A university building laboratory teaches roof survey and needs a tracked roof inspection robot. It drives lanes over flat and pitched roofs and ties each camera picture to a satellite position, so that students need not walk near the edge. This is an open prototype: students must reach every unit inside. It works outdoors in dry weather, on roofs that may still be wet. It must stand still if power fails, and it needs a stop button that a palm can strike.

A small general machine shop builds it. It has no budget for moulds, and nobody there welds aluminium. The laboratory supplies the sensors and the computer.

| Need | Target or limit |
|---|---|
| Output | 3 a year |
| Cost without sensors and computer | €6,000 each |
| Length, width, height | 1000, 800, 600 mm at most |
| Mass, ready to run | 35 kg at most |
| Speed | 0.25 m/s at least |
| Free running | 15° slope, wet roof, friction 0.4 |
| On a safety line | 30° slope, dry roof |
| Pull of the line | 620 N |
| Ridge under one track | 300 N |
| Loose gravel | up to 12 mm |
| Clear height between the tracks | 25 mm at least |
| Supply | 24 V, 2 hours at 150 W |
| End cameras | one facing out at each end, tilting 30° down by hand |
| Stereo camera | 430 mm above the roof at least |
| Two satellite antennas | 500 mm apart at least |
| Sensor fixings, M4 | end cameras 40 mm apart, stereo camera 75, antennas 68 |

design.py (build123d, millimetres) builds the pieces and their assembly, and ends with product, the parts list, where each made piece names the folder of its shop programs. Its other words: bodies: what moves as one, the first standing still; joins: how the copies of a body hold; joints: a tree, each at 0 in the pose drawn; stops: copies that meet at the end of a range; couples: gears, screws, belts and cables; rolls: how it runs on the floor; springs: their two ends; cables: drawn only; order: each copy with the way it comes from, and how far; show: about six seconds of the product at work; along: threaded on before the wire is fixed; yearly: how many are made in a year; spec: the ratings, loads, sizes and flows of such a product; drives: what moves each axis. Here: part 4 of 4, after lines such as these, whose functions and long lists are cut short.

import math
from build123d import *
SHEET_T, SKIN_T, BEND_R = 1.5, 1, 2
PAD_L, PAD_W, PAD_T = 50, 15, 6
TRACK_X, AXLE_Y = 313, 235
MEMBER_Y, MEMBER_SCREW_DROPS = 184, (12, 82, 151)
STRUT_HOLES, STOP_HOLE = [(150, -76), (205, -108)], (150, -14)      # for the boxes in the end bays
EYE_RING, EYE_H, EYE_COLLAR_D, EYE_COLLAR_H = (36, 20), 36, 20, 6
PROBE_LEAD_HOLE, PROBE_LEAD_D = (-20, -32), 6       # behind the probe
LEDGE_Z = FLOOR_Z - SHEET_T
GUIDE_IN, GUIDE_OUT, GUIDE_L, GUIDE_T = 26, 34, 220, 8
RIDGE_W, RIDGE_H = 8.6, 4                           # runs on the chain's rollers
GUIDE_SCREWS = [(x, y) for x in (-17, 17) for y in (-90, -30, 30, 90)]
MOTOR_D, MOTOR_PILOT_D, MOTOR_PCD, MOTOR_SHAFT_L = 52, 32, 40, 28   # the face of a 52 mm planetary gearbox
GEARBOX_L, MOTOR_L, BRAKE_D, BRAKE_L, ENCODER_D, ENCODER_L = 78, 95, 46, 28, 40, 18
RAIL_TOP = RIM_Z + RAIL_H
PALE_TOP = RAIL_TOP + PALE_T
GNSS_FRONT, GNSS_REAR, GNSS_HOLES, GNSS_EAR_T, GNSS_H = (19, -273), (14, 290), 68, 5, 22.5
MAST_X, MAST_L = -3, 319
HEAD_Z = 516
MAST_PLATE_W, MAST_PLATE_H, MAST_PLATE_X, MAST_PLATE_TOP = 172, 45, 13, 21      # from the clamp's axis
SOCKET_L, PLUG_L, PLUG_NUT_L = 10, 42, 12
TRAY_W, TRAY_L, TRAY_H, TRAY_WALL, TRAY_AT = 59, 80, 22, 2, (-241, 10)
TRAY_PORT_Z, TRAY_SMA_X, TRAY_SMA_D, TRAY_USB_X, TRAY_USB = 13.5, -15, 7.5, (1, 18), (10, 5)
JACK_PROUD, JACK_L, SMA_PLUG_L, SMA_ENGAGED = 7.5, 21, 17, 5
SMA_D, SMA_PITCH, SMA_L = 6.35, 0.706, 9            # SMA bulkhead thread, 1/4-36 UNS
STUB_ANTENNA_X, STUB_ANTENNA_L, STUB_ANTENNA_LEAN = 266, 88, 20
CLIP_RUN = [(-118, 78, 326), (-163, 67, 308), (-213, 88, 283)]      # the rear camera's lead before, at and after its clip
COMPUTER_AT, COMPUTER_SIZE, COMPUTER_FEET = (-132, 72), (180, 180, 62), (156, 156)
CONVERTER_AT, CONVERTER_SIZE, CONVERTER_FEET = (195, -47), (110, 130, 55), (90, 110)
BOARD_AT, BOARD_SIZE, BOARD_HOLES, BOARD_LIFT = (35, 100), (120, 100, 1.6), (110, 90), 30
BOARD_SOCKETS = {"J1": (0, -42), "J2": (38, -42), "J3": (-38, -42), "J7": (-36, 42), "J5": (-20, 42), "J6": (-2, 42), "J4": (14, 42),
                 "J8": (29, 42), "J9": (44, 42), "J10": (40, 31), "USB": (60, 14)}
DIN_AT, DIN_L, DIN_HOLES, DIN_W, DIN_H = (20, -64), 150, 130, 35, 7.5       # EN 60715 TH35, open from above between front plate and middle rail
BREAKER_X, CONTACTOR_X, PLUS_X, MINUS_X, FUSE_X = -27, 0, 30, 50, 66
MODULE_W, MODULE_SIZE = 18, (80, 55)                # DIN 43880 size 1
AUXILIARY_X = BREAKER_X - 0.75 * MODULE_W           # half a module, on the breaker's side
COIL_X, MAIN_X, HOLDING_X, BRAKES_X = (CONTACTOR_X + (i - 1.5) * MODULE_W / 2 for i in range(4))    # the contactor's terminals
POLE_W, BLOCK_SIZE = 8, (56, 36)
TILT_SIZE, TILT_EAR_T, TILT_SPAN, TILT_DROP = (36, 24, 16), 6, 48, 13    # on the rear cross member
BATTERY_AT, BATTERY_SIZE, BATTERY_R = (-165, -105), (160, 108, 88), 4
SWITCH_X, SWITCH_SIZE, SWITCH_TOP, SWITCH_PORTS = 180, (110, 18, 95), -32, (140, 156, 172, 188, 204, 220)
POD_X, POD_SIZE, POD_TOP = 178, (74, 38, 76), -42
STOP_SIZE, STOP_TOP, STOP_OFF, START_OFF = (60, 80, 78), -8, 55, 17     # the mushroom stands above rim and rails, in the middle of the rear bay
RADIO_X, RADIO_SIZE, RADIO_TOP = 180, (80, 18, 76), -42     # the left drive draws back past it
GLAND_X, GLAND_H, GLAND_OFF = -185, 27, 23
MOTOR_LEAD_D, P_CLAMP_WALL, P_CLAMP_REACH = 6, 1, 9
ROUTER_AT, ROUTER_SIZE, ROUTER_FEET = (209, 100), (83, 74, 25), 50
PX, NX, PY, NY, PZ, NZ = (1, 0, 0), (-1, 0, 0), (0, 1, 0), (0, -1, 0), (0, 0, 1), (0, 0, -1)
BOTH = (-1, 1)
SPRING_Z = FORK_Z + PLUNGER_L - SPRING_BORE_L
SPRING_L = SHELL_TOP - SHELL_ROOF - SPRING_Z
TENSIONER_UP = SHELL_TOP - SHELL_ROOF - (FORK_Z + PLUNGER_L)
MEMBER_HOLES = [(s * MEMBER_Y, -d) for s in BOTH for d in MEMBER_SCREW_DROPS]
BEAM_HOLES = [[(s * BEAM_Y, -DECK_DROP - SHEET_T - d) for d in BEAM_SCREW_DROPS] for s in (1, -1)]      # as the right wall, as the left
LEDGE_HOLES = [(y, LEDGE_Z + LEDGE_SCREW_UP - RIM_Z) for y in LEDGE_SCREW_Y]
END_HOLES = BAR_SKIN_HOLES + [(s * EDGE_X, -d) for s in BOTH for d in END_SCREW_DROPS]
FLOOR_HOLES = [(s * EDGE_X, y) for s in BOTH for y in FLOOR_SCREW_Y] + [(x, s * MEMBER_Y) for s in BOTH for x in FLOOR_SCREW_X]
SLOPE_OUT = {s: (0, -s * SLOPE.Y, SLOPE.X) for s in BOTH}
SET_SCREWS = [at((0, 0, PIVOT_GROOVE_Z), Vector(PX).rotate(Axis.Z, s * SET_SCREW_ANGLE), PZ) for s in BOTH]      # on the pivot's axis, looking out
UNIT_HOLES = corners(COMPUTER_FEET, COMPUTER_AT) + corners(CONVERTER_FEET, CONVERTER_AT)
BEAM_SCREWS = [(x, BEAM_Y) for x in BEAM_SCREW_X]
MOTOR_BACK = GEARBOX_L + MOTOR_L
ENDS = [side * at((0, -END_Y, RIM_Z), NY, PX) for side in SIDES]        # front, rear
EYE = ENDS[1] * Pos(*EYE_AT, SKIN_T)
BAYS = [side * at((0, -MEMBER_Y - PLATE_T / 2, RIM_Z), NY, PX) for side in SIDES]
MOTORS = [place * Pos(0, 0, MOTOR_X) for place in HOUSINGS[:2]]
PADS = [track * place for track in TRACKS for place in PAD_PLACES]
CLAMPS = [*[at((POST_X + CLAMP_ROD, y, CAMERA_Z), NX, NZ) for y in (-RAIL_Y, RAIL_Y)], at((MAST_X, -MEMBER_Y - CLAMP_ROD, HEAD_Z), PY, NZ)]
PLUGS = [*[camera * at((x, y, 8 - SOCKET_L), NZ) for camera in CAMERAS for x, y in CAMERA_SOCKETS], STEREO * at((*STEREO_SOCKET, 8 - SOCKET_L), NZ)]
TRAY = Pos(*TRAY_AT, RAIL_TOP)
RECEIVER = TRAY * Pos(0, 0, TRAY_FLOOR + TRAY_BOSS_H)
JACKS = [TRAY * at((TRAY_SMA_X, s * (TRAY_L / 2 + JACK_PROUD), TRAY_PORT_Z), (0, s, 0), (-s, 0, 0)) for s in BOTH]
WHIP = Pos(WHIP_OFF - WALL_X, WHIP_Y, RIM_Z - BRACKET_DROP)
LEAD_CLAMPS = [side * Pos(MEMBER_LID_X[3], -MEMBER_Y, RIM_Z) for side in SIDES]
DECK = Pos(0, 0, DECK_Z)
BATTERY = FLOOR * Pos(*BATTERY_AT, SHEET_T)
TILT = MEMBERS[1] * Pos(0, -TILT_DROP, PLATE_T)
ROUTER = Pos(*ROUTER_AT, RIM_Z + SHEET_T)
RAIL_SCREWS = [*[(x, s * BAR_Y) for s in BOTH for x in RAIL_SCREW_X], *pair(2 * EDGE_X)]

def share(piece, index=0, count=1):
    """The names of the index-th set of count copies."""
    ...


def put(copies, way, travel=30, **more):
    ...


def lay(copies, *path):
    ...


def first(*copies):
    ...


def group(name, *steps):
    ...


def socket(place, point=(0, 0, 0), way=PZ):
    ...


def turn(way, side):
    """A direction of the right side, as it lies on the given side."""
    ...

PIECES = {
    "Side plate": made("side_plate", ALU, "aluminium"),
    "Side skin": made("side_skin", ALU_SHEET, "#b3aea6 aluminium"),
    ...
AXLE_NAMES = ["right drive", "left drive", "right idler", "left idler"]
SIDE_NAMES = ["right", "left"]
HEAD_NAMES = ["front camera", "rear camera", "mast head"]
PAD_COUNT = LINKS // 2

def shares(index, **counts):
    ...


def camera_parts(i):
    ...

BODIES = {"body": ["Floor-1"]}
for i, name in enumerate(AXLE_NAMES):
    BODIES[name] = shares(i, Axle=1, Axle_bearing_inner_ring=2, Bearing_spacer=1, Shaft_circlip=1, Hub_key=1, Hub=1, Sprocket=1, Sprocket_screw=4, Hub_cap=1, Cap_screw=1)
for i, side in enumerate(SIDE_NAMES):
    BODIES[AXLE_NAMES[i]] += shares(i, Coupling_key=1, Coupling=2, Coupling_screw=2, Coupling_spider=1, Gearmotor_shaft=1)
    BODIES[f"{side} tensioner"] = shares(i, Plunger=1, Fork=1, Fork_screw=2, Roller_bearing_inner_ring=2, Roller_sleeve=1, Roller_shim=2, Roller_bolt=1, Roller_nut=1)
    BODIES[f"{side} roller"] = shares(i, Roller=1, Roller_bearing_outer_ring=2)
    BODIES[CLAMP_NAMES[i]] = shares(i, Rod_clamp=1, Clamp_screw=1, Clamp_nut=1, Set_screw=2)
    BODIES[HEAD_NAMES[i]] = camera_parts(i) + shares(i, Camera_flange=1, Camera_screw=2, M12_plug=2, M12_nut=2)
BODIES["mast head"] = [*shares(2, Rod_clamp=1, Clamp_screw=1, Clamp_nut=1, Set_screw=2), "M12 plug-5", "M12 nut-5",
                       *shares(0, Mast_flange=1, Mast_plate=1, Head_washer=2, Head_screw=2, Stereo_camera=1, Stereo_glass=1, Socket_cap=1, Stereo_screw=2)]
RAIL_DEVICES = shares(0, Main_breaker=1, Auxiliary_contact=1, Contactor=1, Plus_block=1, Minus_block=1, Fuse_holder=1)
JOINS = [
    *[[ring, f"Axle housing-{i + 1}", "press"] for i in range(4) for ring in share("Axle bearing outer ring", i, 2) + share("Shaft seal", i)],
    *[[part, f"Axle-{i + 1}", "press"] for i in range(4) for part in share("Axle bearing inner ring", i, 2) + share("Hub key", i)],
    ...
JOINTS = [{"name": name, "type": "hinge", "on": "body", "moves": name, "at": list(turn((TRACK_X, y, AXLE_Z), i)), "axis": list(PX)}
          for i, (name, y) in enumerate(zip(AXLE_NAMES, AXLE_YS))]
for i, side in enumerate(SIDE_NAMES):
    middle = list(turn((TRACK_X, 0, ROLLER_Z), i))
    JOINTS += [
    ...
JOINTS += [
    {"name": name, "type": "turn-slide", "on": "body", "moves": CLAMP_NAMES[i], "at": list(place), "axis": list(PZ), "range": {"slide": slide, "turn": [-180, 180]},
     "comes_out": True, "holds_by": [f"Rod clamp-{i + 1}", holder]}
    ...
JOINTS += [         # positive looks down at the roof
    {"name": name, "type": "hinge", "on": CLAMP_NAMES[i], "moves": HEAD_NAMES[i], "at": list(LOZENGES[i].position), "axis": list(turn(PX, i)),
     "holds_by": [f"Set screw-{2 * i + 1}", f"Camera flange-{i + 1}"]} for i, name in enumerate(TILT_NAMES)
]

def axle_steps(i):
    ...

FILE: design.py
def track_steps(i):
    # the pads are screwed to the open chain on the bench; the track is then laid on and closed by its joining link
    steps = [{"put": [f"Chain-{i + 1}"], "in_place": "wound"}]
    for k in range(i * PAD_COUNT, (i + 1) * PAD_COUNT):
        out = Vector(socket(PADS[k])[1])
        steps += [put(f"Pad-{k + 1}", out, 10), put(share("Pad screw", k, 2), out, 18)]
        steps += [lay(name, out * -10, turn((13.6 * s, 0, 0), i), out * 40) for name, s in zip(share("Pad nut", k, 2), BOTH)]
    return steps


def tensioner_steps(i):
    out, inward, n = turn(PX, i), turn(NX, i), i + 1
    rings = [[f"Roller bearing {ring} ring-{2 * i + k}" for ring in ("inner", "outer")] for k in (1, 2)]
    inner_shell, outer_shell = share("Tensioner shell", i, 2)
    return [
        group(f"roller {n}", first(f"Roller-{n}"), put(rings[0], inward), put(f"Roller sleeve-{n}", out, 40), put(rings[1], out),
              put(f"Roller shim-{2 * i + 1}", inward), put(f"Roller shim-{2 * i + 2}", out)),
        group(f"slide {n}", first(f"Plunger-{n}"), put(f"Fork-{n}", NZ), put(share("Fork screw", i, 2), NZ, 60), put(f"@roller {n}", NZ, 50),
              put(f"Roller bolt-{n}", out, 60), put(f"Roller nut-{n}", inward), put(f"Tension spring-{n}", PZ, 70), put(f"Spring guide-{n}", PZ)),
        group(f"bracket {n}", first(f"Lower angle-{n}"), put(f"Upper angle-{n}", PZ), put(share("Angle screw", i, 2), NZ, 45)),
        put(f"@bracket {n}", out, 70), put(share("Wall washer", i, 2), out, 70), put(share("Wall screw", i, 2), out, 70),
        # the slide is laid in at its lower stop, with the spring slack; the closed unit is squeezed in a vice and pinned up until it is screwed on
        group(f"tensioner {n}", first(inner_shell), put(share("Shell bush", i, 2), out), put(f"@slide {n}", out, 70), put(outer_shell, out)),
        put(f"@tensioner {n}", out, 70), put(share("Shell washer", i, 2), out), put(share("Shell screw", i, 2), out, 45),
    ]


def set_screw_steps(i):
    return [put(name, socket(CLAMPS[i] * place)[1], 20) for name, place in zip(share("Set screw", i, 2), SET_SCREWS)]


def camera_steps(i):
    ahead = (0, 2 * i - 1, 0)
    return [
        group(f"camera {i + 1}", first(*camera_parts(i)), put(f"Camera flange-{i + 1}", NX), put(share("Camera screw", i, 2), NX),
              *[put(shares(k, M12_plug=1, M12_nut=1), turn(ahead, 1)) for k in (2 * i, 2 * i + 1)]),
        group(HEAD_NAMES[i], first(f"Rod clamp-{i + 1}"), put(f"@camera {i + 1}", PX), *set_screw_steps(i)),
        put(f"@{HEAD_NAMES[i]}", PZ, 70), put(f"Clamp nut-{i + 1}", NY), put(f"Clamp screw-{i + 1}", PY),
    ]


ORDER = [
    first("Side plate-1"), put(share("Cross member", 0, 2) + share("End bar", 0, 2) + ["Deck beam-1"], NX), put("Side plate-2", NX),
    *[step for i in (0, 1) for step in (
        put(share("Member screw", i, len(MEMBER_HOLES + BEAM_HOLES[i])), turn(PX, i)), put(f"Side skin-{i + 1}", turn(PX, i)),
        put(shares(i, Corner_screw=4, Side_skin_screw=2), turn(PX, i)))],
    *[step for i in (0, 1) for step in (put(f"End skin-{i + 1}", turn(NY, i)), put(share("End skin screw", i, len(END_HOLES)), turn(NY, i)))],
    put("Tether eye-1", PY),
    group("floor", first("Floor-1"), put(share("Floor nut", 0, 4), NZ)), put("@floor", NZ, 100), put(share("Floor screw", 0, len(FLOOR_HOLES)), NZ),
    *[put(share("Slope screw", i, 4), SLOPE_OUT[s]) for i, s in enumerate(BOTH)],
    *[step for i in (2, 3, 0, 1) for step in axle_steps(i)],
    *[step for i in (0, 1) for step in (
        *track_steps(i),
        group(f"guide {i + 1}", first(f"Chain guide-{i + 1}"), put(f"Guide bracket-{i + 1}", PZ), put(share("Guide screw", i, len(GUIDE_SCREWS)), PZ),
              put(f"Rubbing strip-{i + 1}", PZ), put(share("Strip screw", i, 2), PZ)),
        lay(f"@guide {i + 1}", (0, 0, 8), turn((80, 0, 0), i)), put(share("Guide bracket screw", i, len(LEDGE_HOLES)), turn(PX, i), 100),
        *tensioner_steps(i))],
    put(["Ethernet switch-1", "Switch lamp-1", "Junction box-1"], PZ, 140), put(share("Box screw", 0, 4), PY),
    put(["Stop box-1", "Stop button-1", "Start button-1"], PZ, 150), put(share("Box screw", 2, 2), NY),
    put("Radio stop-1", PZ, 140), put(share("Box screw", 3, 2), NY),
    put("Battery tray-1", PZ, 180), put("Battery-1", PZ, 180),
    *[step for n in (1, 2) for step in (group(f"strap {n}", first(f"Battery strap-{n}"), put(f"Battery foam-{n}", NZ, 100)), put(f"@strap {n}", PZ, 180))],
    put(share("Strap screw", 0, 4), PZ, 180),
    # the deck is screwed in while it is bare; the computer and the converter follow, screwed from below through the floor
    group("deck", first("Deck-1"), put(share("Deck nut", 0, 2), NZ), put(share("Board spacer", 0, 4), PZ, 90), put(share("Spacer screw", 0, 4), NZ),
          put("DIN rail-1", PZ, 90), put(share("DIN rail screw", 0, 2), PZ, 90)),
    put("@deck", PZ, 140), put(share("Beam screw", 0, len(BEAM_SCREWS)), PZ, 100), put(share("Deck screw", 0, 3), PY, 200), put(share("Deck screw", 0, 7)[3:], NY, 200),
    put("Tilt sensor-1", PZ), put(share("Tilt screw", 0, 2), NY, 200),
    put(["Computer-1", "Converter-1", "Converter lamp-1"], PZ, 100), put(share("Unit screw", 0, len(UNIT_HOLES)), NZ, 100),
    put("Drive board-1", PZ, 60), put(share("Board screw", 0, 4), PZ, 60), *[put(device, PZ, 100) for device in RAIL_DEVICES],
    group("whip", first("Antenna bracket-1"), put("Whip antenna-1", PZ), put("Antenna nut-1", NZ)), put("@whip", PZ), put(share("Bracket screw", 0, 2), PX, 45),
    group("router", first("Router shelf-1"), put(["Router-1", "Paddle antenna-1"], PZ), put(share("Router screw", 0, 2), NZ)),
    put("@router", PZ), put(share("Shelf screw", 0, 3), PZ),
    group("middle rail", first("Middle rail-1"), put("Slide nut-9", NX, 90), put("Slide nut-8", NX, 60)),
    group("front rail", first("Front rail-1"), *[put(f"Slide nut-{k}", PX, 330) for k in (1, 2, 3)]),
    group("rear rail", first("Rear rail-1"), *[put(f"Slide nut-{k}", PX, 330) for k in (4, 5, 6, 7)]),
    put("@middle rail", PZ, 60), put("@front rail", PZ), put("@rear rail", PZ), put(share("Rail screw", 0, len(RAIL_SCREWS)), PZ),
    put(share("Lead clamp", 0, 2), PZ), put(share("Lead clamp screw", 0, 2), PZ),
    put("Mast saddle-1", PZ), lay(share("Skirt screw", 0, 2), (0, 35, 0), (0, 0, 60)),
    *[step for i, plate in enumerate(["Front plate-1", "Rear plate-1"]) for step in (
        group(f"ground plane {i + 1}", first(plate), put(share("Plate nut", i, 2), NZ), put(f"GNSS antenna-{i + 1}", PZ), put(share("Antenna screw", i, 2), PZ)),
        put(f"@ground plane {i + 1}", PZ))],
    put(shares(0, Plate_screw=3, Saddle_screw=2, Rod_foot=2, Mast_foot=1), PZ, 40), put(share("Foot washer", 0, 4), PZ, 45), put(shares(0, Foot_screw=4, Mast_foot_screw=2), PZ, 45),
    put(["Camera post-1", "Camera post-2", "Mast-1"], PZ, 40), put(share("Lock screw", 0, 2), NX, 15), put("Lock screw-3", PY, 15),
    *camera_steps(0), *camera_steps(1),
    group("mast head", first("Rod clamp-3"), put("Mast flange-1", NY), *set_screw_steps(2), put("Mast plate-1", NY),
          put(share("Head washer", 0, 2), NY), put(share("Head screw", 0, 2), NY), put(["Stereo camera-1", "Stereo glass-1", "Socket cap-1"], NY),
          put(share("Stereo screw", 0, 2), PY), put(["M12 plug-5", "M12 nut-5"], PY)),
    put("@mast head", PZ, 80), put("Clamp nut-3", NX), put("Clamp screw-3", PX),
    put("Receiver tray-1", PZ), put(share("Tray screw", 0, 2), PZ),
    lay(shares(0, GNSS_receiver=1, Radio_module=1, SMA_jack=2, USB_socket=2), (0, 10, 0), (0, 0, 40)), put(share("Receiver screw", 0, 4), PZ),
    put("SMA plug-1", NY, 12), put("SMA plug-2", PY, 12),
    put(["Antenna magnet-1", "Stub antenna-1"], PZ), put("Grommet-1", NY), put("Moisture probe-1", NY), put("Cable clip-1", PZ),
]

# Supply rails
#   24 V raw, 20 A: battery -> main breaker -> plus block; battery minus -> minus block
#   24 V drives, 13 A peak: plus block -> contactor -> drive board J1
#   24 V control, 6.3 A: plus block -> fuse holder -> converter, and -> first contact of the stop button -> the radio stop's stop contact -> start button -> the breaker's
#       auxiliary contact -> the battery's ready contact, which opens when its board blocks charge or discharge -> contactor coil;
#       the contactor's holding contact and the radio stop's start contact each bridge the start button, so after a stop or a loss of power
#       the drives stay dead until it or the handset's start key is pressed
#   24 V regulated, 4 A: converter -> computer, Ethernet switch, router, radio stop, junction box -> cameras; 82 W in all
#   24 V brakes, 0.6 A: drive board fuse -> J10 -> third contact of the contactor -> second contact of the stop button -> J10; the stop button, the radio stop,
#       the breaker, the fuse and the battery each drop the contactor and so set the brakes, even while the motors feed the rails downhill
#   5 V, 0.5 A: drive board regulator -> its controller, gates, encoders, tilt sensor, moisture probe; computer USB -> GNSS receiver
# Loads and inputs
#   right and left motor, J2 and J3: a full bridge each, which a comparator on its shunt chops at 6.5 A
#   brakes, 0.3 A, J4 and J5: one low-side switch; it and the bridges are off unless the controller's heartbeat runs
#   encoders J6 and J7; tilt sensor J8; moisture probe J9; the controller reads the stop from J10, and talks to the computer by USB
#   cameras, stereo camera (PoE), computer and router: Ethernet switch; antennas: coaxial leads
GREEN_LEAD, TEAL_LEAD, GREY_LEAD, WHITE_LEAD = "#4fae62 rubber", "#1f7385 rubber", "#9a9c9d rubber", "#dcd8d0 rubber"
RED_LEAD, BLACK_LEAD, BLUE_LEAD, ORANGE_LEAD, YELLOW_LEAD = "#c0281e rubber", "black rubber", "#1d3470 rubber", "#e2661c rubber", "#d8b93a rubber"


def cable(d, finish, start, *via, mover="body"):
    """start and the last of via are sockets, each a point and the way it faces."""
    *via, end = via
    points = [Vector(p) for p in (start[0], *via, end[0])]
    ways = [Vector(start[1]), *[((b - a).normalized() + (c - b).normalized()).normalized() for a, b, c in zip(points, points[1:], points[2:])], -Vector(end[1])]
    return {"d": d, "finish": finish, "through": [["body" if i else mover, list(p), list(w)] for i, (p, w) in enumerate(zip(points, ways))]}


def coil(x, y, z, start, way):
    """Twelve turns of spare cable, each a radius and a height; way is 1 or -1."""
    turns = [(86, 0), (78, 0), (70, 1), (66, 7), (75, 8), (84, 7), (90, 11), (83, 15), (73, 15), (63, 16), (66, 23), (75, 23), (80, 28)]
    return [(x + (r + (r2 - r) * k / 6) * math.cos(a), y + (r + (r2 - r) * k / 6) * math.sin(a), z + h + (h2 - h) * k / 6)
            for (r, h), (r2, h2) in zip(turns, turns[1:]) for k in range(6) for a in [math.radians(start + way * 60 * k)]]


def jumper(d, finish, start, end, rise):
    """A half circle from one terminal to another; it springs from rise above the higher of them."""
    a, b = (Vector(*p[:2], max(start[0][2], end[0][2]) + rise) for p, _ in (start, end))
    turns = [math.radians(angle) for angle in range(0, 181, 45)]
    return cable(d, finish, start, *[(a + b) / 2 + (a - b) / 2 * math.cos(t) + Vector(PZ) * (a - b).length / 2 * math.sin(t) for t in turns], end)


def plug(i):
    return socket(PLUGS[i], (0, 0, PLUG_L))


def port(i):
    return socket(BAYS[0], (SWITCH_PORTS[i], SWITCH_TOP + 6, SWITCH_SIZE[1] / 2), PY)


def board(name, dx=0, up=6, way=PZ):
    x, y = BOARD_SOCKETS[name]
    return socket(DECK * Pos(*BOARD_AT, BOARD_LIFT), (x + dx, y, BOARD_SIZE[2] + up), way)


def pole(x, s, size=MODULE_SIZE):
    return socket(DECK, (x, DIN_AT[1] + s * 0.39 * size[0], DIN_H + 0.65 * size[1] - 3))


def block(x, i, s):
    """The terminal i poles right of a block's middle, on its front (-1) or rear (1) side."""
    return pole(x + i * POLE_W, s, BLOCK_SIZE)


def through_clamp(i):
    return [(LEAD_CLAMPS[i] * Pos(-P_CLAMP_REACH, y, MOTOR_LEAD_D / 2 + P_CLAMP_WALL)).position for y in (-12, 0, 12)]


def battery(pin):
    """Pins 1 and -1 are plus and minus; 2 and -2 are the ready contact."""
    return socket(BATTERY, (BATTERY_SIZE[0] / 2 - 12, 6 * pin, BATTERY_SIZE[2] + 10))

def converter(x, s):
    return socket(DECK * Pos(*CONVERTER_AT), (x, s * CONVERTER_SIZE[1] / 2, 35), (0, s, 0))


def computer(x, z):
    return socket(DECK * Pos(*COMPUTER_AT), (x, -COMPUTER_SIZE[1] / 2, z), NY)


def computer_side(y, z):
    return socket(DECK * Pos(*COMPUTER_AT), (COMPUTER_SIZE[0] / 2, y, z), PX)


def motor(i):
    return socket(MOTORS[i], (0, MOTOR_D / 2 + 8, 12 - MOTOR_BACK), PY)


def brake(i):
    return socket(MOTORS[i], (0, BRAKE_D / 2 + 6, -MOTOR_BACK - BRAKE_L / 2), PY)


def encoder(i):
    return socket(MOTORS[i], (0, ENCODER_D / 2 + 6, -MOTOR_BACK - BRAKE_L - ENCODER_L / 2), PY)


def router(x):
    return socket(ROUTER, (x, -ROUTER_SIZE[1] / 2, 12), NY)


def receiver(i):
    return socket(JACKS[i], (0, 0, SMA_PLUG_L - SMA_ENGAGED))


def stop_box(off, drop=58, s=1):
    return socket(BAYS[1], (s * STOP_SIZE[0] / 2 - STOP_HOLE[0], STOP_TOP - drop, off), (s, 0, 0))


GLAND = socket(BAYS[0], (GLAND_X, POD_TOP + GLAND_H, GLAND_OFF), PY)
JUNCTION = [socket(BAYS[0], (POD_SIZE[0] / 2 - POD_X, POD_TOP - drop, 20), PX) for drop in (12, 30)]
CABLES = [
    # Ethernet
    cable(6.5, GREEN_LEAD, plug(1), (22, -215, 317), (14, -160, 272), (-15, -105, 245), (-80, -68, 240), (-160, -90, 238), (-203, -190, 248), (-150, -272, 297),
          (-105, -288, 318), (-56, -285, 328), (-12, -280, 321), (28, -278, 319), (72, -260, 306), (100, -205, 268), (103, -142, 240), (50, -85, 254), (-60, -42, 246), (-170, -72, 246),
          (-212, -190, 268), (-150, -274, 315), (-100, -305, 346), (-45, -316, 366), (16, -312, 369), (69, -297, 345), (106, -278, 305), (130, -245, 250), (139, -205, 212), port(0), mover="front camera"),
    cable(6.5, GREEN_LEAD, plug(3), (-36, 186, 335), (-79, 112, 335), *CLIP_RUN, (-262, 165, 238), (-258, 232, 210), (-226, 264, 180),
          (-196, 245, 164), (-203, 208, 196), (-196, 184, 245), (-167, 147, 282), (-107, 74, 316), (-62, 20, 328), (-21, -29, 329), (16, -76, 323), (47, -122, 311),
          (81, -156, 290), (118, -182, 258), (150, -195, 215), port(1), mover="rear camera"),
    cable(6.5, TEAL_LEAD, plug(4), (23, -110, 472), (14, -40, 436), (6, 8, 400), (-1, 42, 365), (-4, 68, 328), (8, 92, 285), (49, 132, 244), (102, 136, 232), (154, 121, 235),
          (203, 90, 247), (225, 40, 260), (215, -24, 248), (192, -66, 230), (158, -110, 214), (150, -150, 208), (182, -168, 218), (203, -135, 244), (208, -80, 262), (205, -16, 278),
          (177, 31, 297), (136, 49, 315), (87, 26, 327), (54, -18, 330), (49, -77, 328), (72, -118, 310), (107, -160, 286), (140, -188, 260), (167, -197, 220), port(2), mover="mast head"),
    cable(5.5, WHITE_LEAD, computer(60, 42), (-70, -60, 161), (-48, -112, 170), (20, -138, 190), (90, -160, 203), (110, -198, 207), (130, -204, 229), (171, -200, 245),
          (215, -205, 231), (232, -222, 206), (210, -240, 202), (188, -226, 210), (188, -202, 200), port(3)),
    cable(5.5, BLACK_LEAD, router(15), (222, 22, 222), (200, -25, 222), (200, -65, 230), (235, -78, 246), (257, -110, 241), (250, -160, 225), (218, -190, 210), port(4)),
    # regulated 24 V
    cable(5.5, GREY_LEAD, plug(0), (-20, -220, 316), (-34, -185, 255), *coil(-122, -122, 203, 0, 1), (-44, -140, 238), (-48, -112, 262), (-68, -130, 288), (-92, -166, 298),
          (-125, -186, 296), (-159, -200, 277), (-180, -212, 234), GLAND, mover="front camera"),
    cable(5.5, GREY_LEAD, plug(2), (12, 205, 316), (-20, 140, 274), (-40, 70, 262), (-34, 36, 292), (-14, 38, 330), (22, 40, 345), (69, 36, 326), (115, 34, 284), (146, 28, 245),
          *coil(68, -4, 221, 0, -1), (146, -4, 251), (106, -70, 253), (32, -66, 254), (-4, 0, 256), (8, 55, 266), (50, 70, 300), (98, 70, 321), (146, 55, 306), (173, 30, 261),
          (168, -36, 240), (124, -96, 252), (60, -130, 250), (-20, -150, 250), (-70, -215, 232), (-85, -240, 185), (-105, -215, 150), JUNCTION[0], mover="rear camera"),
    cable(5, ORANGE_LEAD, converter(30, -1), (238, -150, 175), (250, -184, 208), (242, -232, 192), (210, -254, 198), (179, -244, 221), (141, -236, 229), (102, -238, 222),
          (68, -248, 203), (25, -270, 180), (-60, -268, 150), (-100, -220, 128), JUNCTION[1]),
    cable(4, WHITE_LEAD, converter(44, -1), (243, -142, 165), (240, -166, 200), (230, -186, 212), (221, -196, 198), port(5)),
    cable(4, BLACK_LEAD, converter(-35, 1), (150, 38, 154), (120, 30, 148), (60, 10, 139), (-10, 7, 138), computer_side(-65, 20)),
    cable(3.5, BLACK_LEAD, converter(0, 1), (194, 32, 165), (192, 30, 192), (190, 42, 209), router(-20)),
    # raw 24 V and drive supply
    cable(3.5, RED_LEAD, battery(1), (-90, -100, 170), (-60, -98, 186), (-33, -96, 179), pole(BREAKER_X, -1)),
    jumper(3.5, RED_LEAD, pole(BREAKER_X, 1), block(PLUS_X, -0.5, 1), 8),
    cable(3.5, BLACK_LEAD, battery(-1), (-90, -115, 166), (-55, -124, 180), (5, -120, 182), (37, -94, 173), block(MINUS_X, -1, -1)),
    jumper(3.5, RED_LEAD, block(PLUS_X, 0.5, -1), pole(MAIN_X, -1), 8),
    cable(3.5, RED_LEAD, pole(MAIN_X, 1), (-2, -25, 177), (12, 5, 186), (30, 35, 187), (37, 54, 175), board("J1", 2.5)),
    cable(3.5, BLACK_LEAD, block(MINUS_X, 1, 1), (57, -36, 170), (50, -2, 180), (37, 30, 180), (32, 52, 172), board("J1", -2.5)),
    jumper(3.5, RED_LEAD, block(PLUS_X, 0.5, 1), block(FUSE_X, 0, 1), 18),
    cable(2.5, RED_LEAD, block(FUSE_X, 0, -1), (71, -93, 168), (102, -128, 172), (146, -142, 157), converter(-38, -1)),
    cable(2.5, BLACK_LEAD, block(MINUS_X, 1, -1), (63, -98, 164), (108, -150, 164), (160, -146, 155), converter(-26, -1)),
    # stop circuit: feed; from behind the button's and the radio's stop contacts to the holding contact; from behind the start button to that contact's other end,
    # and on through the breaker's auxiliary contact and the battery's ready contact to the coil
    cable(2, BLUE_LEAD, block(FUSE_X, 0, -1), (69, -84, 163), (84, -68, 170), (106, -20, 150), (112, 60, 128), (104, 150, 127), (97, 184, 128), (101, 201, 131), stop_box(16)),
    cable(2, BLUE_LEAD, pole(HOLDING_X, -1), (13, -101, 177), (62, -76, 181), (100, -20, 154), (108, 60, 130), (99, 150, 130), (92, 184, 131), (97, 209, 132), stop_box(26)),
    cable(2, BLUE_LEAD, pole(HOLDING_X, 1), (12, -24, 176), (66, -14, 168), (98, 16, 146), (104, 70, 133), (96, 152, 135), (87, 184, 134), (93, 217, 133), stop_box(36)),
    jumper(2, BLUE_LEAD, pole(HOLDING_X, 1), pole(AUXILIARY_X, 1), 8),
    cable(2, BLUE_LEAD, pole(AUXILIARY_X, -1), (-45, -94, 171), (-66, -92, 174), (-91, -93, 160), battery(2)),
    cable(2, BLUE_LEAD, battery(-2), (-91, -120, 158), (-62, -119, 172), (-24, -108, 175), (-15, -98, 170), pole(COIL_X, -1)),
    cable(2, BLUE_LEAD, pole(COIL_X, 1), (-10, -22, 171), (16, -16, 168), (44, -30, 166), block(MINUS_X, 0, 1)),
    # the brakes' loop: from the board through the contactor and the stop button, and back
    cable(2, YELLOW_LEAD, board("J10", -1.25), (72, 122, 174), (58, 70, 184), (38, 10, 187), (17, -25, 182), pole(BRAKES_X, 1)),
    cable(2, YELLOW_LEAD, pole(BRAKES_X, -1), (21, -97, 172), (62, -70, 176), (80, -25, 153), (80, 35, 132), (78, 150, 131), (78, 186, 132), (85, 234, 133), stop_box(56)),
    cable(2, YELLOW_LEAD, board("J10", 1.25), (80, 132, 168), (87, 150, 168), (85, 170, 150), (82, 186, 138), (88, 226, 133), stop_box(46)),
    # the radio stop: its supply, as far as the stop box, and five cores on from there: the supply, and its stop and start contacts
    cable(3.5, BLACK_LEAD, converter(35, 1), (228, 60, 150), (214, 130, 150), (208, 180, 150), stop_box(24, 40, -1)),
    cable(5, GREY_LEAD, socket(BAYS[1], (RADIO_X - RADIO_SIZE[0] / 2, STOP_TOP - 70, 10), NX), (-60, 198, 118), (50, 198, 118), stop_box(10, 70)),
    # motors, brakes and encoders
    cable(MOTOR_LEAD_D, GREY_LEAD, motor(0), (16, -237, 180), (52, -228, 200), *through_clamp(0), (78, -125, 200), (88, -70, 190), (84, 10, 189), (75, 50, 180), board("J2")),
    cable(3, YELLOW_LEAD, brake(0), (-21, -228, 180), (-31, -192, 203), (-42, -140, 196), (-50, -60, 192), (-30, 0, 192), (20, 44, 193), (48, 122, 186), board("J4")),
    cable(3.5, BLUE_LEAD, encoder(0), (-41, -228, 178), (-38, -196, 202), (-42, -165, 200), (-51, -110, 194), (-53, -40, 192), (4, 45, 192), (33, 120, 184), board("J6")),
    cable(MOTOR_LEAD_D, GREY_LEAD, motor(1), (-16, 237, 180), (-52, 228, 200), *through_clamp(1), (-56, 130, 202), (-20, 88, 198), (-5, 62, 178), board("J3")),
    cable(3, YELLOW_LEAD, brake(1), (17, 228, 182), (12, 184, 207), (14, 148, 192), board("J5")),
    cable(3.5, ORANGE_LEAD, encoder(1), (36, 228, 182), (16, 186, 212), (1, 148, 194), board("J7")),
    # small sensors, USB and antennas
    cable(3, BLACK_LEAD, socket(TILT, (10, 0, TILT_SIZE[2])), (22, 150, 186), (46, 145, 186), (62, 142, 174), board("J8")),
    cable(3, BLUE_LEAD, socket(ENDS[0], (*PROBE_LEAD_HOLE, SKIN_T), NZ), (-28, -298, 168), (-60, -285, 200), (-79, -280, 244), (-106, -275, 271), (-116, -272, 305), (-102, -272, 341),
          (-70, -272, 358), (-43, -260, 340), (-36, -250, 285), (-58, -246, 222), (-84, -262, 196), (-88, -268, 228), (-68, -262, 254), (-46, -240, 236), (-46, -195, 207),
          (-55, -120, 196), (-57, -36, 189), (10, 40, 186), (68, 116, 184), board("J9")),
    cable(4.5, BLUE_LEAD, board("USB", way=PX), (122, 104, 160), (126, 66, 170), (80, 34, 168), (5, 27, 161), computer_side(-45, 42)),
    cable(4.5, WHITE_LEAD, socket(TRAY, (TRAY_USB_X[0], -TRAY_L / 2, TRAY_PORT_Z), NY), (-238, -58, 222), (-226, -76, 196), (-205, -62, 168), computer(-66, 42)),
    cable(2.5, BLACK_LEAD, receiver(0), (-256, -72, 221), (-250, -125, 203), (-235, -184, 203), (-205, -255, 194), (-120, -268, 190), (-45, -245, 208), (-12, -228, 221), (10, -228, 221),
          socket(Pos(*GNSS_FRONT, PALE_TOP), (0, 28, 6), PY)),
    cable(2.5, BLACK_LEAD, receiver(1), (-258, 86, 223), (-254, 112, 210), (-220, 130, 201), (-170, 148, 196), (-120, 184, 203), (-50, 215, 206), (5, 235, 219),
          socket(Pos(*GNSS_REAR, PALE_TOP), (0, -28, 6), NY)),
    cable(2, BLACK_LEAD, socket(RECEIVER, (0, -4, 18.6)), (-255, 0, 258), (-290, 30, 264), (-276, 58, 238), (-250, 62, 204), (-244, 68, 178), (-247, 83, 170), socket(WHIP, (0, 0, -SMA_L), NZ)),
    cable(2, BLACK_LEAD, socket(Pos(STUB_ANTENNA_X, 0, RAIL_TOP), (0, 11, 2), PY), (258, 30, 214), (244, 46, 212), router(32)),
]

product = {
    "name": "Tracked roof inspection robot",
    "yearly": 3,
    "pieces": PIECES,
    "bodies": BODIES,
    "joins": JOINS,
    "joints": JOINTS,
    "stops": [stop for i, side in enumerate(SIDE_NAMES) for stop in (
        {"joint": f"{side} tensioner", "at": TENSIONER_UP, "between": [f"Plunger-{i + 1}", f"Tensioner shell-{2 * i + 1}"]},)],
    "couples": [{"follows": f"{side} idler", "drive": f"{side} drive", "between": [f"Sprocket-{i + 1}", f"Sprocket-{i + 3}"], "belt": f"Chain-{i + 1}"}
                for i, side in enumerate(SIDE_NAMES)],
    "springs": [{"copy": f"Tension spring-{i + 1}", "from": ["body", list(turn((TRACK_X, 0, SPRING_Z + SPRING_L), i))], "to": [f"{side} tensioner", list(turn((TRACK_X, 0, SPRING_Z), i))]}
                for i, side in enumerate(SIDE_NAMES)],
    # 0.18 N m x 100 x 0.68 = 12 N m at 3.4 A; 3000 rpm / 100 = 180 degrees a second, 0.30 m/s
    # it runs free on roofs of up to 15 degrees: wet pads, with a friction of 0.4, slide at 22; on steeper ones it works on a safety line in its eye
    "drives": [{"joint": f"{side} drive", "by": [f"Gearmotor-{i + 1}", f"Gearmotor shaft-{i + 1}"], "rated": 12, "peak": 24, "speed": 180, "brake": True}
               for i, side in enumerate(SIDE_NAMES)],
    # the sprockets roll on their tracks, not on the floor; it steers by running them at different speeds
    "rolls": {"along": list(NY), "wheels": [[name, f"Sprocket-{i + 1}"] for i, name in enumerate(AXLE_NAMES[:2])]},
    "cables": CABLES,
    "order": ORDER,
    "show": [
        {"move": {"roll": 600, "right roller": -730, "left roller": -730}, "seconds": 2},
        {"move": {"front camera.turn": 25, "rear camera.turn": 25, "mast head.turn": -30}, "seconds": 1},
        {"move": {"front camera.turn": 0, "rear camera.turn": 0, "mast head.turn": 0, "front tilt": 30, "rear tilt": 30}, "seconds": 1},
        {"move": {"roll": 0, "right roller": 0, "left roller": 0}, "seconds": 2},
        {"move": {"front tilt": 0, "rear tilt": 0}, "seconds": 0.5},
    ],
    "spec": {"grams": 30000,
             "size": [2 * TRACK_X + PAD_L, None, HEAD_Z + MAST_PLATE_TOP], "volts": 24, "watts": 150, "run_hours": 2,
             "loads": [*[{"joint": f"{side} drive", "newton_metres": 24} for side in SIDE_NAMES],
                       {"on": "Chain guide-1", "newtons": 300, "way": list(PZ), "at": [TRACK_X, 0, LEDGE_Z - GUIDE_T - RIDGE_H]},       # a ridge under one track, at 2 g
                       {"on": "Tether eye-1", "newtons": 620, "way": list(PY), "at": socket(EYE, (0, 0, EYE_H))[0]},                    # the robot hangs in its line, at 2 g
                       {"on": "Mast-1", "newtons": 135, "way": list(PY), "at": [MAST_X, -MEMBER_Y, HEAD_Z]}]},                          # the push that tips the robot
}
